**Product:** radio-controlled tracked slope mower, 850 mm cut

**Who needs it, and why**
- Road authorities, dyke boards and contractors mow banks that are too steep for a ride-on machine. The operator has to stand clear of tipping, noise and flung stones.

**Work**
- Cut width 850 mm; woody stems up to 50 mm
- Cutting height from 30 mm or lower to 100 mm or higher, set from the remote control
- Slopes to 45° in any direction; at least 6 km/h on the level
- At least 2 h at full load between fuel stops

**Safety**
- Machinery safety to ISO 12100; an emergency stop on the machine to ISO 13850
- Cutter tips no faster than 100 m/s; flung stones caught all round
- If radio, engine or supply fails, the machine stops and holds itself on the slope
- A slow roll-over must not wreck the engine or spill fuel

**Transport and surroundings**
- At most 1,900 x 1,500 x 1,000 mm and 650 kg empty, for a light trailer
- Four lashing points; a recovery rope can pull from the rear
- Mud, wet grass, dust and stumps; washed with a hose
- 12 V electrical system, to suit customers' chargers and spares

**Business**
- 150 machines a year
- Works cost at most €15,000; tooling for the whole machine at most €20,000
- Engine, hydraulics and radio must be serviceable by ordinary dealers

**The maker**
- A builder of municipal machines with machining, sheet metal, tube work, welding and coating in house. Its regular suppliers cover castings, forgings, pressings, plastics, rubber, springs, gears, hydraulics and electronics.

# The design

## What a 45° bank asks

With 18 l of fuel and 13 l of oil, the 580 kg machine weighs about 605 kg.

- **Climbing:** 605 x 9.81 x sin 45° = 4.2 kN. Rolling resistance of a tenth of the weight component on the ground adds 0.4 kN, so the tracks must pull 4.6 kN.
- **Holding:** the sprocket's pitch radius is 12 x 72 / 2π = 137.5 mm. Each brake must hold 4.2 / 2 kN x 0.1375 m = 290 N m.
- **Cutting:** a 688 cm³ V-twin gives 16.5 kW at 3,600 rpm and 49 N m at peak.

## Keeping the cutter drive in line while the deck moves

| Question | Chosen | Alternative, and why it loses |
|---|---|---|
| Engine's place | On the deck, rising with it | On the chassis: the deck's 100 mm travel would skew belts that have only 200 mm between shafts |
| Cutter drive | Belts | Hydraulic motor: a third pump circuit, with its losses and a larger cooler |
| Track drive | Two closed hydraulic loops | Electric: even 3 km/h uphill takes 4.6 kN x 0.83 m/s = 3.8 kW, or about 320 A at 12 V |
| Cutter | Rotor with two swinging knives | Fixed bar: a stump's blow goes straight into the spindle |
| Body parts | Laser-cut, folded sheet | Pressings: their dies don't fit €20,000 of tooling at 150 a year |

The price of the first choice is weight on the lift. Deck, engine, pumps, cooler and flap come to an estimated 212 kg.

Two rock shafts, 655 mm apart and joined by a tie rod, carry the deck on four 180 mm arms. One actuator works on 125 mm levers. It needs 212 x 9.81 x 180 / 125 = 3.0 kN and gives 6 kN. Its screw locks itself. The rear hangers are slotted, to take up welding errors.

## The rotor

Pulleys of 112 and 200 mm turn the spindle at 2,016 rpm. The tips then run at π x 0.85 x 2,016 / 60 = 90 m/s. Peak torque is 49 x 200 / 112 = 88 N m, carried by three XPA belts. Their sprung idler runs inside the slack side, so they are never bent backward.

Each knife weighs about 0.71 kg and pulls outward with 0.71 x 0.32 x 211² = 10.1 kN. A 42CrMo4 bush takes this through a 24 mm spigot in the 12 mm carrier, and the M16 bolt only clamps.

Two sealed 6208 bearings hold the spindle. The pulley is dished over their housing, which brings the belts' pull to the upper bearing. A doubler, a cross rib and the belt cover's front stiffen the 4 mm deck round the housing.

Chains hang from the front flap in two staggered rows, and a single row hangs at the deck's rear. Alone, that single row would leave gaps of 20 mm between its chains, 46 mm in its middle and about 65 mm at each end. A 6 mm rubber sheet therefore hangs behind it, and a narrow one in each rear corner of the deck. A stone that slants out between them meets a chassis plate or a track. The flap's actuator works in slotted horns, which leaves the flap free to ride up over what it meets.

## Tracks that stay on

Each 10 cm³ pump feeds a 250 cm³ wheel motor. At 135 rpm the track runs 135 x 0.864 m/min = 7.0 km/h. The rated 420 N m gives 3.05 kN a side, or 6.1 kN in all, against the 4.6 kN needed.

In reverse the driving pull goes round the idler. At the motor's peak of 600 N m that puts 8.6 kN on the idler. Two nested springs hold it forward with 8.6 to 8.8 kN, for a shear modulus of 79.5 to 81.5 GPa. That is almost no margin, and the springs' tolerances can use it up. Stiffer springs would load the chassis plate more when the recoil closes, so the pumps' reliefs must be set lower for reverse.

A rod sets the track's tension and leaves the spring preload alone. Its nut is reached through a hand hole behind the side cover.

## Holding two side frames together

Nose, rear beam and bumper are folded cross members, bolted to the side frames with three M10 at each end. Their 3 mm middles are S235. The wings of nose and bumper are S355, bent at a 6 mm inside radius. A cap in each end of the rear beam keeps its section in shape where the wing turns away.

A frame of 40 x 3 and 32 x 2.5 tube stands over the engine and tanks for a roll-over. The fuel cap has a roll-over valve.

## Pieces, materials and processes

| Family | Material | Process, and what it asks |
|---|---|---|
| Deck, sprockets, knives | Wear steel 450 HB; 4, 20 and 6 mm | Laser; deck folded at a generous 12 mm radius; knives cranked and ground |
| Track frame plates | S235, 6 mm | Laser, brake |
| Chassis plates | S355, 10 mm | Laser; flat, so one shape serves both sides |
| 14 rollers and idlers | Ductile iron | Sand-cast round a core, then turned; a 108 mm roller cut from bar would start at 7.9 kg |
| Spindle; its housing | 42CrMo4; S355 | Turned from both ends |
| Spindle pulley | Ductile iron | Sand-cast, turned all over, broached |
| Rock shafts | S355 tube, 40 x 8 | Sawn; turned stubs welded in |
| Tanks | S235, 2 mm | Two folded sheets each, welded |
| Exhaust | Stainless 304 | Bent tube, laser-cut sheet |
| Recoil springs | Spring steel | Coiled, ground, shot-peened, preset |

Bought: tracks, engine, pumps, wheel motors with spring-applied brakes, clutch, actuators, cooler, valves, bearings, belts, radio receiver and battery. Engine, hydraulics and radio are standard units that ordinary dealers can supply.

## Hoses and cables between two moving bodies

Pumps and controller move with the deck; motors and tanks stay on the chassis. Hoses and cables between them therefore hang in free loops.

Each pump has its own 13 mm suction hose. On the level, oil at 480 mm stands above the inlets at 424 mm, even with the deck raised. Nose-up on a steep bank the tank lies below the pumps, which then have to draw.

The stop button opens the main relay. That releases the cutter clutch, centres the pumps and applies the brakes.

## Building and servicing it

1. Build the deck with spindle, rotor and flap.
2. Bolt on the power unit, lay the cutter belts, then add exhaust, rock shafts and cooler.
3. Bring the side frames onto the shaft ends.
4. Add bumper, tanks, rear beam, nose and roll frame.
5. Lever on the tracks; fit the belt cover last.

The cover's panels come off sideways on the finished machine. A hatch beside each pump pulley gives access to the pump belt.

## Check against the brief

| Target | Verdict |
|---|---|
| 850 mm cut | Met: 850 mm |
| Height 30 to 100 mm, by remote | Met: 20 to 120 mm |
| Stems to 50 mm | To be tested |
| 45° slopes | Pull met: 6.1 against 4.6 kN. Grip, stability, engine oiling and pump suction to be tested; standard engines aren't approved for 45°, so the maker must be asked for an oil system that is |
| 6 km/h | Met: 7.0 km/h |
| 2 h of fuel | To be tested; about 2.7 h at 300 g/kWh |
| Tips below 100 m/s | Met at 3,600 rpm: 90 m/s. Unloaded, the governor must keep below 4,000 rpm |
| Stones caught; ISO 12100 and 13850 | Stones not met: the front chains leave gaps of up to about 30 mm. The rest to be tested, once the risk assessment and the stop circuit's performance level are worked out |
| Stops and holds | Stops not met: a hard one can tip it as it backs down a 45° bank. Holding to be tested: 290 N m a brake |
| Roll-over | To be tested |
| Size | Met: 1,646 x 1,321 x 903 mm at most, over flap, lashing eyes and beacon, with the deck at half height |
| 650 kg empty | Met: 580 kg |
| Four lashing points | Met in number: four eyes; their strength has to be worked out |
| Rope from the rear | Not met: bumper and tow plate close the fairlead's slot, so a rope finds no hold. Both need an opening, with an anchor behind; load to be tested |
| 12 V | Met: one 12 V rail, with 18 A of steady load on a 26 A alternator. Whether customers' chargers suit the lithium battery has to be asked |
| Mud, dust, hose | To be tested; the control box is IP66, but the makers must confirm the actuators' and clutch's sealing |
| Dealer service | Met: standard bought units |
| Cost and tooling | Not costed: parts, work and patterns must be priced. Folded sheet without dies, cast wheels and bought drives serve it |

Weak spots, all still open; the model still lacks the gentler emergency stops and the extra front chains that the tipping and the chains' gaps need:

- It is estimated to tip backward at about 53°. On a 45° bank it tips if it speeds up uphill, or brakes while backing down, harder than cos 45° x tan 53° - sin 45° = 0.23 g. The controller must therefore ramp the pumps up and down over 2 s, which isn't in the model yet: from 7.0 km/h that is 0.1 g, and a stop takes 1.9 m. The stop button, a lost signal or a dead engine bypasses this ramp, so before release these stops must be made gentler too, and thus longer. How fast the pumps may centre and the brakes close, without current or engine, has to be worked out, and every stop must then be tested.
- With the recoil closed, the chassis plate is estimated at 325 MPa of its 355. This needs a test, after a sum for notches and fatigue; if that fails, a thicker plate.
- The deck passes the chassis plates with 4 mm a side, where mud can pack. If that jams the lift in tests, the plates must stand wider apart.
- The front chains leave wider gaps near the flap's rear ends, 19.5 mm, between the deck's two chains on each side, 20 mm, and between the deck's outermost chain and its skirt, 22 mm. A stone flung sideways finds about 30 mm between the flap's last chain and the deck's first, and at a low cut it can pass under the track's nose. Stones can fly through, so more chains must close these gaps before release, and the stone test must then prove it. Their places have to be worked out: the flap's second row has no room for another chain, and rubber there would press the grass down before the knives reach it.
- Large laser-cut sheets have no edge-breaking step, so paint will be thin on their edges; such a step must be added.

design.py (build123d, millimetres) builds the pieces and their assembly, and ends with product, the parts list, where each made piece names the folder of its shop programs. Its other words: bodies: what moves as one, the first standing still; joins: how the copies of a body hold; joints: a tree, each at 0 in the pose drawn; stops: copies that meet at the end of a range; loops: pins that close a linkage; couples: gears, screws, belts and cables; rolls: how it runs on the floor; springs: their two ends; cables: drawn only; order: each copy with the way it comes from, and how far; show: about six seconds of the product at work; along: threaded on before the wire is fixed; yearly: how many are made in a year; spec: the ratings, loads, sizes and flows of such a product; drives: what moves each axis; tools: tool points with their payload. Part 1 of 5:

FILE: design.py
"""Radio-controlled tracked slope mower, 850 mm cut. x runs to the rear from the idler axles, y to the right, z up from the floor."""

import contextlib
import functools
import math

from build123d import *


X, Y, Z = Vector(1, 0, 0), Vector(0, 1, 0), Vector(0, 0, 1)
LEFT, RIGHT = -1, 1
CLEAR = {5: 5.5, 6: 6.6, 8: 9, 10: 11, 12: 13.5, 16: 17.5}  # clearance holes
PITCH = {3: 0.5, 4: 0.7, 5: 0.8, 6: 1, 8: 1.25, 10: 1.5, 12: 1.75, 16: 2}
BEND_R = {1.5: 2, 2: 2.5, 3: 4, 4: 5, 5: 6, 6: 8}  # inside radius by thickness
WELD_GAP, PRESS_FIT, BEARING_FIT, SLIP_FIT = 0.4, 0.02, 0.01, 0.015  # a bearing ring that the load walks round, the spindle's others, and a still axle's seat (g6)
GROMMET_HOLE, BUNG_HOLE = 20, 30

# Running gear: (x, z) in the side view, y from the middle of a track
TRACK_Y, TRACK_W, TRACK_LINKS = 560, 180, 37
TRACK_T, LUG_H, CORD, PAD_H, PAD_W, GUIDE_H = 34, 18, 9.5, 6, 116, 28
IDLER_D, ROLLER_D, TOP_D, RING_D = 166, 108, 128, 256
IDLER, TOP, DRIVE = (0, TRACK_T + IDLER_D / 2), (729, 317), (951, TRACK_T + RING_D / 2)
ROLLERS = [(297 + 114 * k, TRACK_T + ROLLER_D / 2) for k in range(5)]
WHEEL_W, TREAD_IN, FLANK, WHEEL_BORE = 110, 38, 10, 30
ROLLER_WAIST, TOP_WAIST, IDLER_WAIST = 42, 56, 62  # the guide teeth pass 5 under a roller's waist
WHEEL_BEARING = (20, 47, 14)  # 6204-2RS
FRAME_IN, FRAME_T = 66, 6  # inner faces and thickness of the side plates
AXLE_D, AXLE_TAP, AXLE_HALF, RING_FLOAT = 26, 24, FRAME_IN - 0.25, 0.15  # a wheel slides in between the coated plates, and its bolts draw them up
ROOF_FOOT, ROOF_SLOPE, ROOF_T = (194, 192), 14, 4
FRAME_FOOT, FRAME_LIP, FRAME_ARC = 71, (22, 12), 132
FRAME_OUTLINE = [(251, FRAME_FOOT), (850, FRAME_FOOT), (863, 281), (768, 317), (752, 354, 8), (709, 354, 8),
                 (679, ROOF_FOOT[1] + (679 - ROOF_FOOT[0]) * math.tan(math.radians(ROOF_SLOPE))), ROOF_FOOT]
EYES, EYE_PITCH, EYE_LEAN = [(352, 146), (775, 213)], 28, 32
COVER_FACE = [(442, 180), (708, 238), (729, 227), (684, 144), (458, 144)]
COVER_BOLTS, COVER_GAP = [(507, 179), (612, 158), (705, 221)], 12
SLIDE_Z, SLIDE, SLIDE_R, RECOIL = 160, 40, 6, 50
FORK_TOP, FORK_TILT, FORK_H, FORK_T = (75, 181), 26, 105, 8
GUIDE_FROM, GUIDE_W, GUIDE_BAR_T, GUIDE_PLATE_T = 160, SLIDE + 0.8, 20, 5
GUIDE_ROOM = 2  # over the upper guide bar, for the scatter of the plate's thickness
GUIDE_BAR_Z = (GUIDE_W + GUIDE_BAR_T) / 2
GUIDE_BOLTS = [(178, SLIDE_Z - GUIDE_BAR_Z), (240, SLIDE_Z - GUIDE_BAR_Z), (240, SLIDE_Z + GUIDE_BAR_Z)]
YOKES, YOKE_T, BULKHEAD_X, BULKHEAD_T = (264, 310), 10, 656, 12
OUTER_SPRING, INNER_SPRING = (76, 13, 12.5, 327), (47, 9, 19, 313)  # diameter, wire, active coils, free length; ground and preset, at full recoil 26 off solid
SPRING_FITTED, SEAT_T = 265, 10  # the nested pair pushes with 8.8 kN; the motor's peak torque in reverse puts 8.6 kN on the idler
ROD_L, ROD_PROUD, THIN_NUT, SLACKEN = 400, 4, 8, 30  # the rod draws the slide 30 back or sets it 15 forward, at the same preload
SLIDE_END, SLIDE_TAP = BULKHEAD_X - SPRING_FITTED - SEAT_T - 2 * THIN_NUT - SLACKEN, 76
HAND_HOLE = [(670, 140, 6), (690, 140, 6), (712, 186, 10), (691, 206, 10), (691, 234, 6), (670, 234, 6)]  # a spanner swings 45 degrees in it
TEETH, SPROCKET_T, HUB_PILOT, HUB_PCD = 12, 20, 60, 120
RING_T, RING_BORE, RING_RECESS, RING_PCD, RING_SPACER = 15, 184, (238, 4), 216, 33

# Chassis
CHASSIS_IN, CHASSIS_T = 440, 10
CHASSIS_OUT = CHASSIS_IN + CHASSIS_T
BOXES, BOX_SECTION = [(325, 170), (550, 215), (745, 200)], (80, 60, 5)
MOTOR_PILOT, MOTOR_PCD = 160, 196
BEAM_T, END_T, NOSE_END_T, WING_R = 3, 5, 8, 6  # the last is the inside radius of the S355 wings
NOSE_BOLTS = [(34, 254), (92, 266), (150, 278)]
REAR_BOLTS = [(765, 402), (848, 352), (931, 302)]
BUMPER_BOLTS = [(1114, 134), (1114, 178), (1076, 192)]
CHASSIS_OUTLINE = [(18, 234, 6), (18, 266, 4), (176, 299.5, 10), (225, 290, 30), (630, 335, 40), (690, 390, 10), (752, 429, 6), (963, 305, 6), (966, 256, 8),
                   (1025, 233, 10), (1135, 195, 6), (1135, 114, 8), (1076, 114, 20), (1001, 42, 30), (735, 42, 30), (665, 116, 30), (205, 112, 20), (135, 205, 30)]
NOSE_BROW, NOSE_CHIN, NOSE_TOP, NOSE_BACK = (-134, -219, 371), (-122, 328), (-92, 402), -23  # inner faces
NOSE_END = [(13, 238), (5, 265), (171, 300), (176, 272)]
REAR_HALF, REAR_SECTION = 215, [(990, 539), (990, 582), (1060, 582), (1160, 522), (1148, 470)]
CAP_THROAT = 540  # the corner cap's lower edge under the ridge
REAR_RIDGE, REAR_SHARES = (752, 434), (0.8, 2.25, 0.7)  # the wing's end: its ridge, and its three edges as shares of the middle's
BUMPER_HALF, BUMPER_SECTION = 232, [(990, 160), (1296, 160), (1296, 260), (1238, 281)]
BUMPER_END = [(1140, 110), (1140, 196), (1053, 227.5), (1075, 110)]
WALL_X, WALL_T = REAR_SECTION[0][0], 8
WALL_BOLTS = [(y, 556) for y in (-190, 190)]
TOW_Z, FAIRLEAD_T, TOW_T = 210, 20, 8
FAIRLEAD_BOLTS = [(y, TOW_Z + z) for y in (-72, 72) for z in (-16, 16)]
TOW_BOLTS = [(y, TOW_Z + z) for y in (-165, -105, 105, 165) for z in (-22, 22)]
APRON_X, APRON_W, APRON_T, APRON_Z, APRON_BOLTS = 1235, 580, 6, 138, (-255, -85, 85, 255)
HANG_BOLTS = [(APRON_X + 24, y) for y in (-120, 0, 120)]
PANEL_TABS, TAB_W = (-190, 190), 44
STOP_Y, TANK_T, STRAP_T, STRAP_BOLT = -150, 2, 5, 190
FUEL_HALF, FUEL_SECTION = 160, [(830, 678), (953, 678), (983, 600), (983, 300), (830, 300)]  # 18 l
OIL_HALF, OIL_SECTION = 125, [(1014, 540), (1090, 540), (1215, 295), (1215, 167), (1014, 167)]  # 13 l stand at z = 480, over the pumps' inlets at any cutting height
FUEL_STRAPS, OIL_STRAPS = (340, 480), (1050, 1160)
FUEL_NECK, FUEL_SENDER = (885, -90), (885, 70)
OIL_FILLER, OIL_DRAIN, OIL_OUTLET, OIL_RETURN, PORT_BOSS = (1035, 0), (1105, 0), (1105, 205), (1090, 400), (30, 16)  # each a welded boss M22 x 1.5, ISO 9974
SUCTION_PASS, STOP_LEAD, KEY_Y = (188, 390), (-190, 516), -310  # the first two are holes in the rear wall
FILTER_Y, FILTER_BOLT = 242, (18, -28)

# Roll frame
RAIL_D, RAIL_WALL, RAIL_R, FOOT_T, RAIL_PAD_T = 40, 3, 80, 6, 4
RAIL = [(-56, -175, NOSE_TOP[1] + BEAM_T + RAIL_PAD_T), (205, -195, 628), (490, -392, 800), (805, -245, 800), (1024, -190, REAR_SECTION[1][1] + BEAM_T + FOOT_T)]
FOOT_BOLTS = [(1012, -146), (1042, -146)]
HOOP_D, HOOP_WALL, HOOP_R, HOOP_AT, HOOP_TOP = 32, 2.5, 70, 290, (792, -140, 874)
BRIDGE_X, BRIDGE_Z, BRIDGE_SLOPE, TAB_T = (505, 635), 849, 20, 5
BRIDGE_BOLTS = [(78, 48), (134, 48)]  # along the rail, up the wing
BEACON = (575, 110)

# Deck and lift
CUT_D, CUT_Z, LIFT = 850, 120, 100
DECK_X, DECK_HALF, DECK_Z, DECK_T, DECK_R, SKIRT_Z = (-100, 792), 436, 216, 4, 12, 112
SHAFTS, SHAFT_Z, SHAFT_D, SHAFT_END, JOURNAL_D = (180, 835), 250, 40, 420, 20
ARM_L, TIE_L, LIFT_L, LINK_T, LUG_T = 180, 90, 125, 12, 6
ARM_ANGLE = math.degrees(math.asin(LIFT / 2 / ARM_L))
ARM_Y, TIE_Y, LIFT_Y, LIFT_TOP = (230, 400), 365, -250, (955, 485)
PIN_D, PIN_HOLE, LUG_Y, EYE_L = 16, 16.3, 10, 26
END_PLAY = 1  # of pins and rock shafts
PIN_GRIP, HANGER_Z = 2 * LUG_Y + LUG_T, SHAFT_Z + LIFT / 2
HANGER_TAB, HANGER_SLOT, ARM_BUSH_D = 30, 8, 20  # the rear hangers' slots take up the weldments' errors
SPINDLE_X, CRANK_X, PUMP_X, PUMP_Y = 330, 530, 720, 125
SPINDLE_BEARING, BEARING_Z, SPINDLE_END_D, SPINDLE_Z = (40, 80, 18), (190, 260), 35, (144, 325)  # 6208-2RS
HOUSING_D, FLANGE_D, FLANGE_T, FLANGE_PCD, DOUBLER_T = 100, 160, 12, 132, 6
KEY, KEY_Z, KEY_DEPTH, HUB_KEY_DEPTH, SPINDLE_TAP = (10, 8, 40), (167, 302), 5, 3.3, 26  # DIN 6885 A
CARRIER_Z, CARRIER_T, PIVOT_R, KNIFE_T, KNIFE_W, KNIFE_DROP = 143, 12, 250, 6, 80, 16
BUSH_D, BUSH_SPIGOT, BUSH_COLLAR, BUSH_FLANGE = 32, 24, 48, 5
END_WASHER_T, SPINDLE_RING_T = 6, 2.5
CUTTER_BELTS, CLUTCH_PD, SPINDLE_PD, IDLER_PD, BELT_BACK = (250, 265, 280), 112, 200, 100, 2.8  # three XPA 1060 carry 19 kW; datum diameters
PUMP_BELT, PUMP_PD, JOCKEY_D = 352, 120, 80  # one 10 PK 1110 carries 20 kW; its back bears a wheel of 70 or more
RIBS, RIB_PITCH, RIB_BACK, PUMP_PULLEY_W = 10, 3.56, 2.5, 40  # ISO 9982, profile PK
CRANK_D, PUMP_SHAFT_D, PUMP_KEY, CLUTCH_Z, EAR_Z = 28.575, 15.875, (4, 4, 36), 267.5, (325, 330)
CUTTER_TENSIONER, PUMP_TENSIONER, TENSIONER_ARM, TENSIONER_ANGLES = (488, -226), (672, 220), 150, (162, 235)  # each arm takes up 4 % of its belt's length or more
BED_X, BED_HALF, BED_Z, BED_T, BED_FOOT = (424, 795), 335, 388, 5, 36
BED_BOLTS = [(x, s * (BED_HALF + 21)) for x in (455, 560, 735) for s in (LEFT, RIGHT)]
HOOD_X, HOOD_T, LID_T, HOOD_KNEE, HOOD_SHOULDER = 220, 3, 2, (BED_HALF, 303), (198, BED_Z - 5)
LEDGE_W, LEDGE_SCREWS, LID_HALF, PANEL_LIP = 28, (40, 115), 194, 20  # the screws lie up the slope from the knee
RIB_X, RIB_T, BELT_WINDOW = 438, 6, ((-266, 120), (DECK_Z + 18, 330))
HATCH, HATCH_SCREWS = ((708, 780), (212, 312)), [(697, y) for y in (255, 305)]  # beside each pump pulley
ENGINE_BOLTS = [(x, y) for x in (-70, 70) for y in (-106, 106)]  # 254 circle
TORQUE_STOP, STOP_SECTION, STOP_FLOAT, CLUTCH_LEAD = -168, (24, 4), 1.5, (545, 205)
STOP_SCREWS = [(CRANK_X, TORQUE_STOP - y) for y in (26, 46)]
PUMP_BOLT, PUMP_PILOT = 53.2, 82.55  # SAE A
VALVE, BATTERY, BATTERY_SIZE, POLES = (640, -294), (545, 268), (150, 87, 145), (55, -31)
POLE_H, FUSE_REACH, FUSE_H = 10, 38, 23
STRAP_BOLTS = [(BATTERY[0] + s * 94, BATTERY[1]) for s in (-1, 1)]
STAND_X, STAND_W, STAND_Z, STAND_T = 688, 190, (318, 766), 4
BOX_Z, WINDOW_Z, RECEIVER_Z, SOUNDER_Z = 703, 588, 515, 440
STAND_BOLTS = [(STAND_X + s * 60, 345) for s in (-1, 1)]
BOX_SIZE, BOARD_SIZE, BOARD_HOLES = (171, 121, 62), (138, 104, 1.6), [(x, y) for x in (-64, 0, 64) for y in (-47, 47)]
LID_SCREWS, BOARD_Z, GLANDS, GLAND_Z = [(x, y) for x in (-78, 78) for y in (-53, 53)], 14, (48, 0, -48), 40
PLUG_Y, POWER_PLUG_X, PLUG_PEG = -32, 46.2, (19.42, 3.17)  # Mega-Fit 2 x 6

# Flap and chain curtains
FLAP_HINGE, FLAP_HINGE_Y, FLAP_OPEN, FLAP_RAM_X = (-85, 250), 325, 30, 110
FLAP_TAIL, FLAP_STOP_L, FLAP_EYE_L = (54, 12), 24, 46  # shut, each arm's tail bears up against a stop
FLAP_Z, FLAP_T, SPACER_T, COMB_T = 235, 3, 12, 6
FLAP_CORNER, FLAP_END, FLAP_BACK, LIP = (-274, 250), (-125, 428), -102, (-41, 15, 47)
CHAIN_WIRE, CHAIN_PITCH, CHAIN_W, CHAIN_ROD, CHAIN_ROWS = 6, 26, 21, 6, (32, 58)
CHAIN_Z = FLAP_Z - SPACER_T + CHAIN_ROD / 2
BLOCK, BLOCK_W, BLOCK_BOLT, BLOCK_CHAINS = (-80, 394), 2 * CHAIN_PITCH, 25, (-CHAIN_PITCH / 2, CHAIN_PITCH / 2)
CURTAIN_X, CURTAIN_W, CURTAIN_BOLTS, CURTAIN_ROD = 838, 36, (-383, 0, 383), 366  # a hanging chain's length behind the knives
CURTAIN_CHAINS = [s * CHAIN_PITCH * k for s in (LEFT, RIGHT) for k in range(1, 15)]
SHEET_T, SHEET_FOOT, SHEET_RISE = 6, 106, 22  # rubber, 6 off the ground at the lowest cut; the last is from its bolts to the top of its bar
REAR_SHEET = (DECK_Z - DECK_T - COVER_GAP - SHEET_RISE, 398, 398, (-325, -195, -65, 65, 195, 325))  # height of the bolts, half widths of bar and rubber, bolts
CORNER_SHEET, CORNER_AT = (DECK_Z - DECK_T - SHEET_RISE, 19, 30, (-11, 11)), (780, 401)

# Cooler, engine guard, exhaust
COOLER, COOLER_SLOPE, COOLER_L, COOLER_HALF = (-6, 440), 40, 225, 150
COOLER_BOLTS, POST_T, POST_BOLTS = [(100, -79), (165, -79)], 4, (78, 128)
FINGER_Y, FINGER_T, GUARD_T = (-90, -30, 30, 90), 4, 8
SHORT_FINGER = [(174, 606), (150, 674), (162, 727), (256, 789), (293, 790), (250, 768), (220, 739), (196, 707), (193, 620)]
TALL_FINGER = [(174, 606), (150, 674), (162, 738), (268, 835), (320, 840), (269, 808), (250, 783), (196, 707), (193, 620)]
GUARD_RODS, GUARD_TIE, GUARD_ROD_W, STAY_BOLT = [(177, 717), (179, 632)], (271, 822), 16, (340, -76)
MUFFLER, MUFFLER_X, MUFFLER_D, MUFFLER_WALL = (-388, 643), (466, 800), 127, 1.5
PIPE_D, PIPE_WALL, PIPE_R, WRAP_T, BRANCH_D = 38, 2, 70, 4, 25
PORT_X, PORT_Y, PORT_Z, PORT_T, GASKET_T, CROSS_X = 394, 166, 424, 6, 1, 256  # PORT_T is flange and gasket
BELLOWS_Y, BELLOWS_D, BELLOWS_LAP, END_RECESS = (50, -30), 50, 8, 8  # between the two ports the pipe grows 2.6 more than the engine; the bellows take that up
ELBOW = [(PORT_X - PORT_T, PORT_Y, PORT_Z), (CROSS_X, PORT_Y, PORT_Z), (CROSS_X, BELLOWS_Y[0], PORT_Z)]
PIPE = [(CROSS_X, BELLOWS_Y[1], PORT_Z), (CROSS_X, -280, PORT_Z), (402, *MUFFLER), (560, *MUFFLER)]
SHIELD_X, SHIELD_R, SHIELD_T, SHIELD_SCREWS = (445, 815), 80, 1.5, [(x, a) for x in (492, 745) for a in (-36, 72)]
BOSS_D, BOSS_L = 14, SHIELD_R - MUFFLER_D / 2
PIPE_SCREWS = (118, 205)  # along the rising pipe
ARM_X, ARM_Z, ARM_ROOT, ARM_T, ARM_BOLTS = 560, 553, -178, 5, (590, 614)


# ---------------------------------------------------------------- modelling helpers

def on(point, way=Z, x=None):
    """A place at point, with its z along way."""
    return Location(Plane(origin=point, x_dir=x, z_dir=way))


def side_view(spots, y):
    """Points of the side view, at y."""
    return [Vector(p[0], y, p[1]) for p in spots]


def plan_view(spots, z):
    return [Vector(p[0], p[1], z) for p in spots]


def end_view(spots, x):
    return [Vector(x, p[0], p[1]) for p in spots]


def across(point):
    """The same point on the other side of the machine."""
    point = Vector(point)
    return Vector(point.X, -point.Y, point.Z)


def polar(radius, degrees, centre=(0, 0)):
    return (centre[0] + radius * math.cos(math.radians(degrees)), centre[1] + radius * math.sin(math.radians(degrees)))


def bolt_circle(diameter, count, start=0, centre=(0, 0)):
    return [polar(diameter / 2, start + 360 * k / count, centre) for k in range(count)]


def normal_of(points):
    return sum((a.cross(b) for a, b in zip(points, points[1:] + points[:1])), Vector()).normalized()


def face_through(points, radii):
    ends = []
    for k, (p, r) in enumerate(zip(points, radii)):
        a, b = (points[k - 1] - p).normalized(), (points[(k + 1) % len(points)] - p).normalized()
        half = math.radians(a.get_angle(b)) / 2
        ends.append((p + a * (r / math.tan(half)), p + (a + b).normalized() * (r / math.sin(half) - r), p + b * (r / math.tan(half))) if r else (p,))
    arcs = [Edge.make_three_point_arc(*e) for e in ends if len(e) == 3]
    return Face(Wire(arcs + [Edge.make_line(e[-1], f[0]) for e, f in zip(ends, ends[1:] + ends[:1])]))


def outline(corners):
    """Adds to the sketch the face through corners (u, v) or (u, v, radius)."""
    corners = list(corners)
    if normal_of([Vector(*c[:2]) for c in corners]).Z < 0:
        corners.reverse()
    add(face_through([Vector(*c[:2]) for c in corners], [c[2] if len(c) > 2 else 0 for c in corners]))


def circles(diameter, *spots):
    """Cuts round holes in the sketch."""
    with Locations(*spots):
        Circle(diameter / 2, mode=Mode.SUBTRACT)


def pierce(diameter, points, way, depth=24):
    """Cuts holes along way, half of depth to each side of the points."""
    with Locations(*[on(p, way) for p in points]):
        Cylinder(diameter / 2, depth, mode=Mode.SUBTRACT)


def post(diameter, start, way, length, mode=Mode.ADD):
    with Locations(on(start, way)):
        Cylinder(diameter / 2, length, align=(Align.CENTER, Align.CENTER, Align.MIN), mode=mode)


def block(x, y, z, radius=0, mode=Mode.ADD):
    """A block between the limits x, y and z, its upright edges rounded."""
    with BuildSketch(Plane.XY.offset(z[0])) as plan:
        outline([(x[0], y[0], radius), (x[1], y[0], radius), (x[1], y[1], radius), (x[0], y[1], radius)])
    extrude(plan.sketch, amount=z[1] - z[0], mode=mode)


def turned(profile, mode=Mode.ADD):
    """Revolves the half section (radius, z) about z."""
    with BuildSketch(Plane.XZ) as section:
        outline(profile)
    revolve(section.sketch, Axis.Z, mode=mode)


def fold(facets, t, toward, radius=None):
    """Adds a folded sheet. facets are its flat faces, drawn to sharp corners (points, or (point, radius)); each is bent up from an earlier one
    along the edge that they share. The first one's thickness lies toward the given side."""
    radius = radius or BEND_R[t]
    flats = [[c if isinstance(c, tuple) and len(c) == 2 else (Vector(c), 0) for c in f] for f in facets]
    corners = lambda k: [Vector(c[0]) for c in flats[k]]
    sides = lambda k: list(zip(corners(k), corners(k)[1:] + corners(k)[:1]))
    if normal_of(corners(0)).dot(Vector(toward)) < 0:
        flats[0].reverse()

    def shared(k):
        for j in range(k):
            for i, (a, b) in enumerate(sides(j)):
                for m, (c, d) in enumerate(sides(k)):
                    if max((p - a).cross((b - a).normalized()).length for p in (c, d)) < 1e-6 and (c + d - a * 2).dot(c + d - b * 2) < 0:
                        return j, i, m, (b - a).dot(d - c) > 0

    setback, bends = {}, []
    for k in range(1, len(flats)):
        if shared(k)[3]:
            flats[k].reverse()
        j, i, m, _ = shared(k)
        along, normal = (sides(j)[i][1] - sides(j)[i][0]).normalized(), normal_of(corners(j))
        out, onward = along.cross(normal), along.cross(normal_of(corners(k)))
        angle = math.atan2(onward.dot(normal), onward.dot(out))
        reach = radius + t if angle > 0 else -radius
        setback[j, i] = setback[k, m] = reach * math.tan(angle / 2)
        bends.append((j, i, k, m, along, normal, angle, reach))
    trimmed, solids = [], []
    for k, flat in enumerate(flats):
        normal, points = normal_of(corners(k)), []
        inward = [normal.cross((b - a).normalized()) for a, b in sides(k)]
        for i, p in enumerate(corners(k)):
            a, b, sa, sb = inward[i - 1], inward[i], setback.get((k, (i - 1) % len(flat)), 0), setback.get((k, i), 0)
            points.append(p + (a * (sa - sb * a.dot(b)) + b * (sb - sa * a.dot(b))) / (1 - a.dot(b) ** 2))
        trimmed.append(points + points[:1])
        solids.append(Solid.extrude(face_through(points, [c[1] for c in flat]), normal * t))
    for j, i, k, m, along, normal, angle, reach in bends:
        start = trimmed[j][i]
        low, high = max(0, (trimmed[k][m + 1] - start).dot(along)), min((p - start).dot(along) for p in (trimmed[j][i + 1], trimmed[k][m]))
        a, b = start + along * low, start + along * high
        cut = Face(Wire.make_polygon([a, b, b + normal * t, a + normal * t]))
        solids.append(Solid.revolve(cut, abs(math.degrees(angle)), Axis(a + normal * reach, along * -math.copysign(1, angle))))
    add(solids[0].fuse(*solids[1:], tol=1e-5))


def strip(section, way):
    """The facets of a folded section that runs along the vector way."""
    return [[a, b, b + way, a + way] for a, b in zip(section, section[1:])]


def bent_path(points, radius):
    """The centre line of a tube through points, with round bends."""
    with BuildLine() as line:
        FilletPolyline(*points, radius=radius)
    return Wire(line.edges())


def tube_along(points, radius, diameter, wall):
    points = [Vector(p) for p in points]
    with BuildSketch(Plane(origin=points[0], z_dir=points[1] - points[0])) as section:
        Circle(diameter / 2)
        Circle(diameter / 2 - wall, mode=Mode.SUBTRACT)
    sweep(section.sketch, bent_path(points, radius))


def loop_round(wheels, offset=0):
    """A band's line round wheels (u, v, radius), anticlockwise; a negative radius runs on the band's back."""
    wheels, edges = [(Vector(u, v), r + offset) for u, v, r in wheels], []
    headings = [math.atan2((b - a).Y, (b - a).X) + math.asin((r - s) / (b - a).length) for (a, r), (b, s) in zip(wheels, wheels[1:] + wheels[:1])]
    rim = lambda k, heading: wheels[k][0] + Vector(math.sin(heading), -math.cos(heading)) * wheels[k][1]
    for k, heading in enumerate(headings):
        n = (k + 1) % len(wheels)
        wrap = (headings[n] - heading) % math.tau - (math.tau if wheels[n][1] < 0 else 0)
        edges += [Edge.make_line(rim(k, heading), rim(n, heading)), Edge.make_three_point_arc(*(rim(n, heading + wrap * f) for f in (0, 0.5, 1)))]
    return Wire(edges)


def other_hand(piece):
    with BuildPart() as part:
        add(piece)
        mirror(about=Plane.XZ, mode=Mode.REPLACE)
    return part.part


def flat_plate(plane, corners, t, *holes):
    """A plate of thickness t about the plane; holes are (diameter, spots)."""
    with BuildPart() as part:
        with BuildSketch(plane):
            outline(corners)
            for diameter, spots in holes:
                circles(diameter, *spots)
        extrude(amount=t / 2, both=True)
    return part.part


def round_bar(diameter, length, bore=0):
    """Bar, tube or washer, standing on z = 0."""
    with BuildPart() as part:
        with BuildSketch():
            Circle(diameter / 2)
            if bore:
                Circle(bore / 2, mode=Mode.SUBTRACT)
        extrude(amount=length)
    return part.part


def lathe_piece(profile):
    with BuildPart() as part:
        turned(profile)
    return part.part


def oblong(u, v, radius=0):
    return [(-u / 2, -v / 2, radius), (u / 2, -v / 2, radius), (u / 2, v / 2, radius), (-u / 2, v / 2, radius)]


# ---------------------------------------------------------------- standard parts

HEX = {6: (10, 4, 5.2, 7), 8: (13, 5.3, 6.8, 9.2), 10: (16, 6.4, 8.4, 11.4), 12: (18, 7.5, 10.8, 14.4), 16: (24, 10, 14.8, 19.6)}  # flats, head, nut, lock nut
WASHER = {6: (6.4, 12, 1.6), 8: (8.4, 16, 1.6), 10: (10.5, 20, 2), 12: (13, 24, 2.5), 16: (17, 30, 3)}
CLINCH_HOLE, WEDGE_T = 8.7, 2
METAL_NUT = (13, 16.4)  # ISO 7042 M16: hexagon and overall height
CAP_HEAD = {3: (5.5, 2.5), 4: (7, 3), 5: (8.5, 4), 6: (10, 5), 8: (13, 6)}


def hexagon(flats, height):
    corner = flats / math.sqrt(3)
    edge = (corner - flats / 2) * 0.8
    with BuildSketch() as section:
        RegularPolygon(corner, 6)
    extrude(section.sketch, amount=height)
    turned([(0, 0), (corner + 1, 0), (corner + 1, height - edge - 0.8), (flats / 2 - 0.1, height), (0, height)], mode=Mode.INTERSECT)


def hex_bolt(d, length):
    with BuildPart() as part:
        hexagon(*HEX[d][:2])
        turned([(0, 0), (d / 2, 0), (d / 2, 0.6 - length), (d / 2 - 0.6, -length), (0, -length)])
    return part.part


def cap_screw(d, length):
    with BuildPart() as part:
        head, key = CAP_HEAD[d]
        turned([(0, d), (head / 2 - 0.1 * d, d), (head / 2, 0.9 * d), (head / 2, 0), (d / 2, 0), (d / 2, -length), (0, -length)])
        with BuildSketch(Plane.XY.offset(d)):
            RegularPolygon(key / math.sqrt(3), 6)
        extrude(amount=-0.55 * d, mode=Mode.SUBTRACT)
    return part.part


def nut(d, height=None, overall=None):
    """A hexagon and, up to overall, the collar that locks it."""
    with BuildPart() as part:
        flats, height, overall = HEX[d][0], height or HEX[d][2], overall or HEX[d][3]
        hexagon(flats, height)
        if overall > height:
            turned([(0, height), (0.47 * flats, height), (0.4 * flats, overall), (0, overall)])
        pierce(d, [(0, 0, 0)], Z, 3 * overall)
    return part.part


def threaded_rod(d, length):
    return lathe_piece([(0, 0), (d / 2, 0), (d / 2, -length), (0, -length)])


def washer(d):
    return round_bar(WASHER[d][1], WASHER[d][2], WASHER[d][0])


def clinch_nut():
    """M6; its shank goes down into the sheet."""
    return lathe_piece([(3, -0.9), (CLINCH_HOLE / 2, -0.9), (CLINCH_HOLE / 2, 0), (5.5, 0), (5.5, 4), (3, 4)])


def bearing_ring(size, outer):
    bore, diameter, width = size
    race = bore + 0.32 * (diameter - bore)
    return round_bar(diameter, width, race) if outer else round_bar(race, width, bore)


def grommet(hole, bore, t):
    """Its groove takes a sheet that lies from z = 0 to t."""
    r, lip = hole / 2, hole / 2 + 1.5
    return lathe_piece([(bore / 2, -3), (r - 0.5, -3), (lip, 0), (r, 0), (r, t), (lip + 1.5, t), (lip + 1.5, t + 3), (bore / 2, t + 3)])


def make_clip():
    """DIN 6799, for a 12 groove."""
    with BuildPart() as part:
        with BuildSketch():
            Circle(11.5)
            Circle(6, mode=Mode.SUBTRACT)
            with Locations((10, 0)):
                Rectangle(20, 10, mode=Mode.SUBTRACT)
        extrude(amount=1.3)
    return part.part


def parallel_key(width, height, length):
    """Lies along z, and stands out along x from its seat."""
    with BuildPart() as part:
        with BuildSketch(Plane.YZ):
            SlotOverall(length, width, rotation=90)
        extrude(amount=height)
    return part.part


def keyed_bore(diameter, width, depth, z):
    post(diameter, (0, 0, z[0]), Z, z[1] - z[0], Mode.SUBTRACT)
    block((0, diameter / 2 + depth), (-width / 2, width / 2), z, mode=Mode.SUBTRACT)


def key_seat(diameter, width, depth, length, z):
    with BuildSketch(Plane.YZ.offset(diameter / 2 - depth)) as seat:
        with Locations((0, z)):
            SlotOverall(length, width, rotation=90)
    extrude(seat.sketch, amount=depth + 1, mode=Mode.SUBTRACT)


# ---------------------------------------------------------------- running gear

TRACK_WHEELS = [(*IDLER, IDLER_D / 2), (*DRIVE, RING_D / 2), (*TOP, TOP_D / 2)]


def make_track():
    """Endless rubber track 180 x 72 x 37: staggered lugs, two rows of guide teeth, a drive hole between each two core bars."""
    def ring(inner, outer, width, mode=Mode.ADD):
        with BuildSketch(Plane.XZ) as band:
            add(Face(loop_round(TRACK_WHEELS, outer), [loop_round(TRACK_WHEELS, inner)]))
        extrude(band.sketch, amount=width / 2, both=True, mode=mode)

    def stump(base, tip):
        return Solid.make_loft([Wire.make_polygon(plan_view(corners, height)) for corners, height in (base, tip)], ruled=True)

    cord = loop_round(TRACK_WHEELS, CORD)

    def link(k):
        share = ((DRIVE[0] - IDLER[0]) / cord.length + k / TRACK_LINKS) % 1
        point, way = cord.position_at(share), cord.tangent_at(share)
        return on((point.X, 0, point.Y), (way.Y, 0, -way.X), (way.X, 0, way.Y))

    carcass, crown = TRACK_T - LUG_H - CORD, TRACK_T - CORD
    lug = stump(([(-19, 3), (21, 3), (31, 30), (28, 89.5), (-26, 89.5), (-25, 30)], carcass - 4.5), ([(-10, 9), (11, 9), (21, 33), (18, 80), (-16, 80), (-15, 33)], crown + 0.5))
    tooth = stump(([(-18, 14), (18, 14), (18, 35), (-18, 35)], 2 - CORD), ([(-5, 19), (5, 19), (5, 29), (-5, 29)], -CORD - GUIDE_H))
    with BuildPart() as part:
        ring(PAD_H, TRACK_T - LUG_H, TRACK_W)
        ring(0, PAD_H + 1, PAD_W)
        add([link(k + 0.15) * lug for k in range(TRACK_LINKS)] + [link(k + 0.65) * lug.mirror(Plane.XZ) for k in range(TRACK_LINKS)]
            + [link(k + 0.5) * t for k in range(TRACK_LINKS) for t in (tooth, tooth.mirror(Plane.XZ))])
        ring(TRACK_T, TRACK_T + 10, TRACK_W + 2, Mode.SUBTRACT)
        with Locations(*[link(k) * Pos(0, 0, -3) for k in range(TRACK_LINKS)]):
            Box(38, SPROCKET_T + 4, 28, mode=Mode.SUBTRACT)
    return part.part


def flank_at(diameter, radius):
    return TREAD_IN + (radius - diameter / 2) * math.tan(math.radians(FLANK))


def wheel_profile(diameter, waist):
    """A waisted wheel that straddles the guide teeth, with a bearing seat in each face."""
    r, face, seat, floor = diameter / 2, WHEEL_W / 2, (WHEEL_BEARING[1] - PRESS_FIT) / 2, WHEEL_W / 2 - WHEEL_BEARING[2]
    half = [(waist / 2, flank_at(diameter, waist / 2), 6), (r, TREAD_IN), (r, face - 2), (r - 2, face), (seat + 0.8, face), (seat, face - 0.8), (seat, floor),
            (seat - 3, floor), (seat - 3, floor - 1.5), (WHEEL_BORE / 2, floor - 1.5)]
    return half + [(c[0], -c[1], *c[2:]) for c in reversed(half)]


def make_roller():
    return lathe_piece(wheel_profile(ROLLER_D, ROLLER_WAIST))


def make_top_roller():
    return lathe_piece(wheel_profile(TOP_D, TOP_WAIST))


def make_idler():
    return lathe_piece(wheel_profile(IDLER_D, IDLER_WAIST))


def make_axle():
    with BuildPart() as part:
        seat, shoulder = (WHEEL_BEARING[0] - SLIP_FIT) / 2, WHEEL_W / 2 - WHEEL_BEARING[2] - RING_FLOAT
        half = [(AXLE_D / 2, shoulder), (seat, shoulder), (seat, AXLE_HALF - 0.8), (seat - 0.8, AXLE_HALF), (0, AXLE_HALF)]
        turned(half + [(u, -v) for u, v in reversed(half)])
        for way in (1, -1):
            tapped(12, (0, 0, way * AXLE_HALF), Z * -way, AXLE_TAP)
    return part.part


def tapped(d, start, way, depth):
    """A blind thread, drilled three pitches deeper."""
    core, deep = d - PITCH[d], depth + 3 * PITCH[d]
    post(d, start, way, depth, Mode.SUBTRACT)
    post(core, start, way, deep, Mode.SUBTRACT)
    with Locations(on(Vector(start) + way * deep, way)):
        Cone(core / 2, 0, 0.3 * core, align=(Align.CENTER, Align.CENTER, Align.MIN), mode=Mode.SUBTRACT)


def make_dirt_shield():
    """Pressed on flush with the axle's end: it shuts the bearing in, covers its seal, and leads the wheel into the frame."""
    length, bore = AXLE_HALF - WHEEL_W / 2, (WHEEL_BEARING[0] - SLIP_FIT - 2 * PRESS_FIT) / 2
    return lathe_piece([(bore, 0), (13.5, 0), (13.5, 1), (27, 1), (27, 3.5), (16, 6), (16, length - 1.5), (14, length), (bore, length)])


def eye_bolts(y):
    return side_view([(x + k * EYE_PITCH / 2, z) for x, z in EYES for k in (-1, 1)], y)


def make_left_outer_plate():
    with BuildPart() as part:
        y = -FRAME_IN - FRAME_T
        face = [(Vector(c[0], y, c[1]), c[2] if len(c) > 2 else 0) for c in FRAME_OUTLINE]
        lip = [(251, y, FRAME_FOOT), (838, y, FRAME_FOOT), *[(Vector(x, y - FRAME_LIP[0], FRAME_FOOT - FRAME_LIP[1]), 3) for x in (830, 256)]]
        face[1] = (Vector(838, y, FRAME_FOOT), 0)
        fold([face, lip], FRAME_T, Y)
        pierce(2 * FRAME_ARC, side_view([DRIVE], y), Y)
        pierce(CLEAR[12], side_view([*ROLLERS, TOP], y) + eye_bolts(y), Y, 14)
        pierce(CLEAR[8], side_view(COVER_BOLTS, y), Y)
        with BuildSketch(Plane.XZ.offset(FRAME_IN)):  # to the tension rod's end nut, behind the side cover
            outline(HAND_HOLE)
        extrude(amount=FRAME_T, mode=Mode.SUBTRACT)
    return part.part


def make_right_outer_plate():
    return other_hand(make_left_outer_plate())


def make_inner_plate():
    with BuildPart() as part:
        with BuildSketch(Plane.XZ):
            outline([(275, FRAME_FOOT, 5), (838, FRAME_FOOT), *FRAME_OUTLINE[2:-1], (256, ROOF_FOOT[1] + (256 - ROOF_FOOT[0]) * math.tan(math.radians(ROOF_SLOPE)))])
            circles(2 * FRAME_ARC, DRIVE)
            circles(CLEAR[12], *ROLLERS, TOP)
        extrude(amount=FRAME_T / 2, both=True)
    return part.part


def make_roof():
    """Closes the track frame, close under the top run's guide teeth. x runs up the slope."""
    with BuildPart() as part:
        tip, end, half, high = -85, 455, 38, 22
        top = plan_view([(tip, -half), (end, -half), (end, half), (tip, half)], high)
        flanks = [[(tip, s * half, high), (end, s * half, high), (end, s * (FRAME_IN + 1), 0), (-10, s * (FRAME_IN + 1), 0),
                   (tip, s * (half + FRAME_IN + 1) / 2, high / 2)] for s in (LEFT, RIGHT)]
        fold([top, *flanks], ROOF_T, Z)
    return part.part


def make_bulkhead():
    half = [(30, -41, 4), (30, 2, 6), (FRAME_IN, 2), (FRAME_IN, 46)]
    return flat_plate(Plane.YZ, half + [(-c[0], *c[1:]) for c in reversed(half)], BULKHEAD_T, (CLEAR[16], [(0, 0)]))


def make_yoke():
    """Ties both guide bars to the side plates. The lower bar is welded on the floor of its window, the upper one on a gauge GUIDE_W high between the two."""
    with BuildPart() as part:
        high = GUIDE_W + 2 * GUIDE_BAR_T
        half = [(30, -high / 2 - 10, 5), (30, 2, 6), (FRAME_IN, 2), (FRAME_IN, 46), (38, 62)]
        with BuildSketch(Plane.YZ):
            outline(half + [(-c[0], *c[1:]) for c in reversed(half)])
            with Locations((0, GUIDE_ROOM / 2)):
                Rectangle(GUIDE_W + 0.2, high + GUIDE_ROOM, mode=Mode.SUBTRACT)
        extrude(amount=YOKE_T / 2, both=True)
    return part.part


def make_guide_bar():
    with BuildPart() as part:
        block((GUIDE_FROM, SLIDE_END + 10), (-GUIDE_W / 2, GUIDE_W / 2), (-GUIDE_BAR_T / 2, GUIDE_BAR_T / 2))
        pierce(CLEAR[8], [(x, 0, 0) for x, _ in GUIDE_BOLTS[:2]], Y, 2 * GUIDE_W)
    return part.part


def make_guide_plate():
    corners = [(GUIDE_FROM + 2, 118, 4), (YOKES[0] - 4, 118, 4), (YOKES[0] - 4, 202, 4), (226, 202, 4), (226, 147, 4), (GUIDE_FROM + 2, 147, 4)]
    return flat_plate(Plane.XZ, corners, GUIDE_PLATE_T, (CLEAR[8], GUIDE_BOLTS))


def fork_back(z):
    return FORK_TOP[0] + (FORK_TOP[1] - z) * math.tan(math.radians(FORK_TILT))


def make_fork():
    with BuildPart() as part:
        y, low = FRAME_IN + FORK_T, FORK_TOP[1] - FORK_H
        back = [FORK_TOP, (fork_back(low), low)]
        cheek = [(90, 70), (49, 71), (21, 80), (-16, 79), (-49, 143)]
        fold([side_view(back, -y) + side_view(back[::-1], y),
              *[side_view(back, s * y) + [(p, 4) for p in side_view(cheek, s * y)] for s in (LEFT, RIGHT)]], FORK_T, -X, 18)
        pierce(CLEAR[12], side_view([IDLER], 0), Y, 3 * y)
    return part.part


def make_slide():
    with BuildPart() as part:
        with BuildSketch(Plane.YZ.offset(SLIDE_END)):
            RectangleRounded(SLIDE, SLIDE, SLIDE_R)
        extrude(amount=FORK_TOP[0] - SLIDE_END)
        tilt = math.radians(FORK_TILT)
        split(bisect_by=Plane(origin=(fork_back(SLIDE_Z), 0, 0), z_dir=(math.cos(tilt), 0, math.sin(tilt))))
        tapped(16, (SLIDE_END, 0, 0), -X, SLIDE_TAP)
    return part.part


def make_spring_seat():
    return round_bar(OUTER_SPRING[0], SEAT_T, CLEAR[16])


def make_spring_guide():
    """Keeps the springs straight, and ends the recoil."""
    return round_bar(27, SPRING_FITTED - RECOIL, 19)


def make_outer_spring():
    diameter, wire = OUTER_SPRING[:2]
    return round_bar(diameter, SPRING_FITTED, diameter - 2 * wire)


def make_inner_spring():
    """Wound to the other hand, so that the coils can't mesh."""
    diameter, wire = INNER_SPRING[:2]
    return round_bar(diameter, SPRING_FITTED, diameter - 2 * wire)


def make_left_side_cover():
    with BuildPart() as part:
        y, flanges = -FRAME_IN - FRAME_T - COVER_GAP, []
        face = side_view(COVER_FACE, y)
        ways = [(b - a).normalized() for a, b in zip(face, face[1:] + face[:1])]
        rim = [p + (a + b).cross(Y) * (10 / (1 + a.dot(b))) + Y * (COVER_GAP - 0.5) for p, a, b in zip(face, ways[-1:] + ways, ways)]
        for k, along in enumerate(ways):
            n = (k + 1) % len(face)
            flanges.append([face[k] + along * 4, face[n] - along * 4, rim[n] - along * 0.6, rim[k] + along * 0.6])
        fold([face, *flanges], 2, -Y)
        pierce(CLEAR[8], side_view(COVER_BOLTS, y), Y, 8)
    return part.part


def make_right_side_cover():
    return other_hand(make_left_side_cover())


def make_cover_boss():
    return round_bar(16, COVER_GAP, 8)


def make_short_sleeve():
    return round_bar(16, COVER_GAP, CLEAR[8])


def make_lashing_eye():
    """Lies on the plane y = 0, and leans toward -y."""
    with BuildPart() as part:
        knee, lean = Vector(0, 0, 19), Vector(0, *polar(1, 90 + EYE_LEAN))
        foot = [(Vector(-28, 0, -15), 5), (Vector(28, 0, -15), 5), knee + X * 28, knee - X * 28]
        fold([foot, [knee - X * 28, knee + X * 28, (knee + lean * 44 + X * 20, 8), (knee + lean * 44 - X * 20, 8)]], FRAME_T, -Y)
        pierce(CLEAR[12], [(k * EYE_PITCH / 2, 0, 0) for k in (-1, 1)], Y)
        pierce(22, [knee + lean * 25], lean.cross(X))
    return part.part


def make_sprocket():
    with BuildPart() as part:
        root, tip = RING_D / 2, RING_D / 2 + 18
        with BuildSketch():
            Circle(root)
            with PolarLocations(0, TEETH):
                outline([(root - 6, -18), (tip, -6, 3), (tip, 6, 3), (root - 6, 18)])
            circles(HUB_PILOT + 0.4, (0, 0))
        extrude(amount=SPROCKET_T / 2, both=True)
        pierce(CLEAR[12], plan_view(bolt_circle(HUB_PCD, 6), 0), Z)
        pierce(CLEAR[8], plan_view(bolt_circle(RING_PCD, 6, 30), 0), Z)
    return part.part


def make_support_ring():
    with BuildPart() as part:
        r, (recess, deep) = RING_D / 2, RING_RECESS
        turned([(RING_BORE / 2, 0), (r, 0), (r, RING_T), (recess / 2, RING_T), (recess / 2, RING_T - deep), (RING_BORE / 2, RING_T - deep)])
        pierce(CLEAR[8], plan_view(bolt_circle(RING_PCD, 6, 30), 0), Z, 2 * RING_T)
    return part.part


def make_long_sleeve():
    return round_bar(16, RING_SPACER, CLEAR[8])


HUB_FACE = TRACK_Y - SPROCKET_T / 2 - CHASSIS_IN


def make_track_motor():
    """Gerotor wheel motor with its brake. z points outward from the chassis plate, y up."""
    with BuildPart() as part:
        with BuildSketch():
            Circle(88)
            with Locations(*bolt_circle(MOTOR_PCD, 4)):
                Circle(16)
            circles(CLEAR[12], *bolt_circle(MOTOR_PCD, 4))
        extrude(amount=-16)
        turned([(0, -142), (50, -142), (55, -137), (55, -75), (62, -70), (62, -16), (0, -16)])
        turned([(0, 0), (MOTOR_PILOT / 2, 0), (MOTOR_PILOT / 2, 54), (MOTOR_PILOT / 2 - 2, 56), (0, 56)])
        block((-36, 36), (40, 70), (-135, -80), 4)
        for x in (-20, 20):  # G1/2 ports
            post(22, (x, 70, -108), Y, 14)
        post(14, (0, 55, -50), Y, 22)  # G1/4 brake port
        post(40.1, (0, 0, -10), Z, 70, Mode.SUBTRACT)
    return part.part


def make_motor_hub():
    with BuildPart() as part:
        turned([(0, -9.9), (20, -9.9), (20, 56.5), (75, 56.5), (75, HUB_FACE), (HUB_PILOT / 2, HUB_FACE), (HUB_PILOT / 2, HUB_FACE + 64),
                (HUB_PILOT / 2 - 3, HUB_FACE + 68), (0, HUB_FACE + 68)])
        pierce(12, plan_view(bolt_circle(HUB_PCD, 6), HUB_FACE), Z, 48)
    return part.part


def make_chassis_plate():
    return flat_plate(Plane.XZ, CHASSIS_OUTLINE, CHASSIS_T, (10, NOSE_BOLTS + REAR_BOLTS + BUMPER_BOLTS), (25, [(x, SHAFT_Z) for x in SHAFTS]),
                      (MOTOR_PILOT + 0.5, [DRIVE]), (CLEAR[12], bolt_circle(MOTOR_PCD, 4, centre=DRIVE)), (34, [TOP, ROLLERS[-1]]), (12, BOXES), (22, GUIDE_BOLTS[2:]), (16, GUIDE_BOLTS[1:2]))


BOX_L = TRACK_Y - FRAME_IN - FRAME_T - CHASSIS_OUT


def make_box_spacer():
    with BuildPart() as part:
        width, height, wall = BOX_SECTION
        with BuildSketch():
            RectangleRounded(width, height, 2 * wall)
            RectangleRounded(width - 2 * wall, height - 2 * wall, wall, mode=Mode.SUBTRACT)
        extrude(amount=BOX_L)
    return part.part


def make_shaft_bush():
    """Flanged bronze bush 20 x 25 x 10."""
    return lathe_piece([(JOURNAL_D / 2, -2), (16, -2), (16, 0), (12.52, 0), (12.52, CHASSIS_T), (JOURNAL_D / 2, CHASSIS_T)])


# ---------------------------------------------------------------- nose, rear beams, tanks, roll frame

def meets(plane_points, x, z):
    """The point over (x, z) on the plane through three points."""
    a, normal = plane_points[0], normal_of(list(plane_points))
    return Vector(x, a.Y - (normal.X * (x - a.X) + normal.Z * (z - a.Z)) / normal.Y, z)


def nose_corners():
    """The seam between the nose's middle and its left wing: chin, brow, front and back of the top."""
    brow, end = Vector(NOSE_BROW), side_view(NOSE_END, WELD_GAP - CHASSIS_OUT)
    roof = (brow, end[1], end[2])
    return meets((brow, end[0], end[1]), *NOSE_CHIN), brow, meets(roof, *NOSE_TOP), meets(roof, NOSE_BACK, NOSE_TOP[1])

def make_nose():
    with BuildPart() as part:
        seam = [*nose_corners(), nose_corners()[3] - Z * 30]
        fold([[a, b, across(b), across(a)] for a, b in zip(seam, seam[1:])], BEAM_T, -X)
    return part.part


def make_left_nose_wing():
    with BuildPart() as part:
        (chin, brow, front, back), end = nose_corners(), side_view(NOSE_END, WELD_GAP - CHASSIS_OUT)
        a, b = back + (end[2] - back) * 0.03, back + (end[2] - back) * 0.88
        fold([[brow, front, back, end[2], end[1]], [chin, brow, end[1], end[0]], [a, b, b - Z * 28, a - Z * 32]], BEAM_T, Z, WING_R)
    return part.part


def make_right_nose_wing():
    return other_hand(make_left_nose_wing())


def wing_end(corners):
    """The outline of an end plate whose second corner lies in the wing's bend."""
    return [(*p, WING_R if k == 1 else 3) for k, p in enumerate(corners)]


def make_nose_end():
    return flat_plate(Plane.XZ, wing_end(NOSE_END), NOSE_END_T, (CLEAR[10], NOSE_BOLTS))


def rear_end():
    """The end of the upper rear beam's wing: its edges run parallel to the middle's."""
    a, _, b, c, d = (Vector(*p) for p in REAR_SECTION)
    ridge = Vector(*REAR_RIDGE)
    heel = ridge + (c - b) * REAR_SHARES[1]
    return [(p.X, p.Y) for p in (ridge + (a - b) * REAR_SHARES[0], ridge, heel, heel + (d - c) * REAR_SHARES[2])]


def facet_place(a, b, share, y, lift=BEAM_T):
    """A place on the outside of a rear facet that runs down from a to b; its x runs down the facet."""
    down = Vector(b[0] - a[0], 0, b[1] - a[1])
    out = Y.cross(down.normalized()) * -1
    return Plane(origin=Vector(a[0], y, a[1]) + down * share + out * lift, x_dir=down, z_dir=out)


STOP = facet_place(*REAR_SECTION[2:4], 0.55, STOP_Y)
PANEL_TOP = [facet_place(*REAR_SECTION[3:5], 0.6, y) for y in PANEL_TABS]
PANEL_FOOT = [facet_place(*BUMPER_SECTION[:1:-1], 0.4, y) for y in PANEL_TABS]


def make_rear_beam():
    with BuildPart() as part:
        fold(strip(side_view(REAR_SECTION, -REAR_HALF), Y * 2 * REAR_HALF), BEAM_T, -X)
        pierce(CLEAR[10], end_view(WALL_BOLTS, WALL_X), X)
        pierce(CLEAR[8], [q for p in plan_view(FOOT_BOLTS, REAR_SECTION[1][1]) for q in (p, across(p))], Z)
        pierce(22.5, [STOP.origin], STOP.z_dir)  # 22 mm panel device, IEC 60947-5-1
        pierce(CLINCH_HOLE, [p.origin for p in PANEL_TOP], PANEL_TOP[0].z_dir)
        pierce(BUNG_HOLE, plan_view([OIL_FILLER], REAR_SECTION[1][1]), Z)
        with BuildSketch(facet_place(*REAR_SECTION[3:5], 0.52, 0)):
            outline([(0, -97, 2), (11, -72, 4), (11, 72, 4), (0, 97, 2), (-11, 72, 4), (-11, -72, 4)])
        extrude(amount=-BEAM_T, mode=Mode.SUBTRACT)
    return part.part


def rear_wing():
    """The left wing's three facets, from the front one to the rear one."""
    root, end = side_view(REAR_SECTION[:1] + REAR_SECTION[2:], -REAR_HALF - WELD_GAP), side_view(rear_end(), -CHASSIS_OUT)
    return [[root[k], root[k + 1], end[k + 1], end[k]] for k in range(3)]


def key_place():
    """On the outside of the left wing's rear facet, half way across it."""
    a, b, c, d = rear_wing()[2]
    root, end, out = (a + b) / 2, (c + d) / 2, (b - a).cross(d - a).normalized() * -1
    return Plane(origin=root + (end - root) * ((KEY_Y - root.Y) / (end.Y - root.Y)) + out * BEAM_T, x_dir=end - root, z_dir=out)


KEY_SWITCH = key_place()


def rear_wing_sheet(key_hole):
    with BuildPart() as part:
        fold([rear_wing()[k] for k in (1, 0, 2)], BEAM_T, Z)
        if key_hole:
            pierce(key_hole, [KEY_SWITCH.origin], KEY_SWITCH.z_dir, 8)
    return part.part


def make_left_rear_wing():
    return rear_wing_sheet(16.2)  # 16 mm panel device, IEC 60947-5-1


def make_right_rear_wing():
    return other_hand(rear_wing_sheet(0))


def make_rear_end():
    return flat_plate(Plane.XZ, [(*p, 3) for p in rear_end()[:3]] + [(972, 277, 3), (915, 283, 10)], END_T, (CLEAR[10], REAR_BOLTS))


def make_corner_cap():
    """Stands in the rear beam's end: it closes the corner over the wing, and keeps the section in shape at the mitre."""
    front, *bends, rear = REAR_SECTION
    throat = (REAR_SECTION[2][0], CAP_THROAT, 30)
    return flat_plate(Plane.XZ, [front, *[(*p, BEND_R[BEAM_T]) for p in bends], rear, throat], BEAM_T)


def make_stop_guard():
    with BuildPart() as part:
        fold(strip(plan_view([(34, -50), (-34, -20), (-34, 20), (34, 50)], 0), Z * 34), BEAM_T, -Y)
    return part.part


def make_stop_button():
    """Mushroom stop button on its yellow collar, with the contact block behind the panel."""
    return lathe_piece([(0, -42), (11, -42), (11, 0), (19, 0), (19, 6), (10, 8), (10, 18), (18, 19), (18, 25), (12, 30), (0, 31)])


def make_stop_button_nut():
    return round_bar(29, 6, 22)


def make_key_switch():
    with BuildPart() as part:
        turned([(0, -34), (8, -34), (8, 0), (10.5, 0), (10.5, 4), (8.5, 7), (0, 7)])
        block((-4, 4), (-1, 1), (0, 7), mode=Mode.SUBTRACT)
    return part.part


def make_bumper():
    with BuildPart() as part:
        fold(strip(side_view(BUMPER_SECTION, -BUMPER_HALF), Y * 2 * BUMPER_HALF), BEAM_T, -Z)
        pierce(CLEAR[8], end_view(FAIRLEAD_BOLTS + TOW_BOLTS, BUMPER_SECTION[1][0]), X)
        pierce(CLEAR[8], plan_view(HANG_BOLTS + [(x, s * STRAP_BOLT) for x in OIL_STRAPS for s in (LEFT, RIGHT)], BUMPER_SECTION[0][1]), Z)
        pierce(CLINCH_HOLE, [p.origin for p in PANEL_FOOT], PANEL_FOOT[0].z_dir)
        pierce(PORT_BOSS[0] + 10, plan_view([OIL_DRAIN], BUMPER_SECTION[0][1]), Z)
    return part.part


def make_left_bumper_wing():
    with BuildPart() as part:
        root, end = side_view(BUMPER_SECTION[1:], -BUMPER_HALF), side_view(BUMPER_END, -CHASSIS_OUT)
        fold([[root[k], root[k + 1], end[k + 1], end[k]] for k in (0, 1)], BEAM_T, X, WING_R)
    return part.part


def make_right_bumper_wing():
    return other_hand(make_left_bumper_wing())


def make_bumper_end():
    return flat_plate(Plane.XZ, wing_end(BUMPER_END), END_T, (CLEAR[10], BUMPER_BOLTS))


FILTER = Vector(WALL_X, FILTER_Y, OIL_RETURN[1])
FILTER_BOLTS = [(FILTER.Y + s * FILTER_BOLT[0], FILTER.Z + FILTER_BOLT[1]) for s in (LEFT, RIGHT)]
SUCTION_HOLES = [(s * SUCTION_PASS[0], SUCTION_PASS[1]) for s in (LEFT, RIGHT)]


def make_rear_wall():
    """Ties the two rear beams together, and carries the fuel tank, the oil filter and the lift actuator."""
    half = [(BUMPER_HALF - 4, BUMPER_SECTION[0][1]), (BUMPER_HALF - 4, 320, 20), (276, 356, 10), (276, 512, 6), (206, 538, 6), (206, 574, 5)]
    return flat_plate(Plane.YZ, half + [(-c[0], *c[1:]) for c in reversed(half)], WALL_T, (CLEAR[10], WALL_BOLTS), (BUNG_HOLE, [*SUCTION_HOLES, (FILTER.Y, FILTER.Z)]),
                      (GROMMET_HOLE, [STOP_LEAD]), (CLEAR[8], FILTER_BOLTS + [(s * STRAP_BOLT, z) for z in FUEL_STRAPS for s in (LEFT, RIGHT)]))


def make_actuator_lug():
    reach = WALL_X - LIFT_TOP[0]
    return flat_plate(Plane.XZ, [(reach, 13), (-16, 17, 15), (-18, -12, 14), (reach, -18)], LUG_T, (PIN_HOLE, [(0, 0)]))


def make_tow_plate():
    return flat_plate(Plane.YZ, oblong(370, 76, 6), TOW_T, (8, [(y, z - TOW_Z) for y, z in FAIRLEAD_BOLTS + TOW_BOLTS]))


def make_fairlead():
    with BuildPart() as part:
        with BuildSketch(Plane.YZ):
            RectangleRounded(172, 60, 8)
            SlotOverall(110, 22, mode=Mode.SUBTRACT)
            circles(CLEAR[8], *[(y, z - TOW_Z) for y, z in FAIRLEAD_BOLTS])
        extrude(amount=FAIRLEAD_T)
    return part.part


def make_rear_panel():
    with BuildPart() as part:
        top, foot = PANEL_TOP[0], PANEL_FOOT[0]
        flat = lambda place, along: (lambda p: Vector(p.X, 0, p.Z))(place.origin + place.x_dir * along)
        a, b = flat(top, 24), flat(foot, -19)
        tabs = [[p + Y * (y - TAB_W / 2), p + Y * (y + TAB_W / 2), (q + Y * (y + TAB_W / 2), 8), (q + Y * (y - TAB_W / 2), 8)]
                for p, q in ((a, flat(top, -11)), (b, flat(foot, 12))) for y in PANEL_TABS]
        fold([[a - Y * 228, a + Y * 228, b + Y * 228, b - Y * 228], *tabs], 2, X)
        pierce(CLEAR[6], [p.origin for p in PANEL_TOP], top.z_dir, 8)
        pierce(CLEAR[6], [p.origin for p in PANEL_FOOT], foot.z_dir, 8)
        with BuildSketch(Plane(origin=(a + b) / 2, x_dir=Y, z_dir=Y.cross(a - b))):
            outline([(-105, 58, 3), (105, 58, 3), (0, 20, 3)])
            for s in (LEFT, RIGHT):
                outline([(s * 190, 52, 3), (s * 98, 12, 3), (s * 150, -56, 3)])
                outline([(s * 16, -8, 3), (s * 68, 4, 3), (s * 108, -58, 3), (s * 16, -58, 3)])
        extrude(amount=3, both=True, mode=Mode.SUBTRACT)
    return part.part


def make_apron_angle():
    with BuildPart() as part:
        z = BUMPER_SECTION[0][1] - 2 * BEAM_T
        leg = strip(side_view([(APRON_X, z), (APRON_X, APRON_Z - 14)], -APRON_W / 2), Y * APRON_W)
        fold(leg + strip(side_view([(APRON_X, z), (APRON_X + 38, z)], -200), Y * 400), BEAM_T, -X)
        pierce(CLEAR[8], plan_view(HANG_BOLTS, z), Z, 8)
        pierce(CLEAR[6], end_view([(y, APRON_Z - 3) for y in APRON_BOLTS], APRON_X), X, 8)
    return part.part


def make_apron():
    corners = [(-APRON_W / 2, 11), (APRON_W / 2, 11), (APRON_W / 2, -105, 10), (-APRON_W / 2, -105, 10)]
    return flat_plate(Plane.YZ, corners, APRON_T, (CLEAR[6], [(y, 0) for y in APRON_BOLTS]))


def make_apron_strip():
    return flat_plate(Plane.YZ, oblong(APRON_W, 22, 3), BEAM_T, (CLEAR[6], [(y, 0) for y in APRON_BOLTS]))


def tank_shell(section, half, ports=()):
    """The front and both sides of a tank."""
    with BuildPart() as part:
        front = [section[0], section[-1]]
        fold([side_view(front, -half) + side_view(front[::-1], half), side_view(section, -half), side_view(section, half)], TANK_T, -X)
        if ports:
            pierce(20, ports, Y)
    return part.part


def tank_back(section, half, holes):
    """The top, back and bottom of a tank."""
    with BuildPart() as part:
        fold(strip(side_view(section, -half), Y * 2 * half), TANK_T, Z)
        for diameter, point, way in holes:
            pierce(diameter, [point], way)
    return part.part
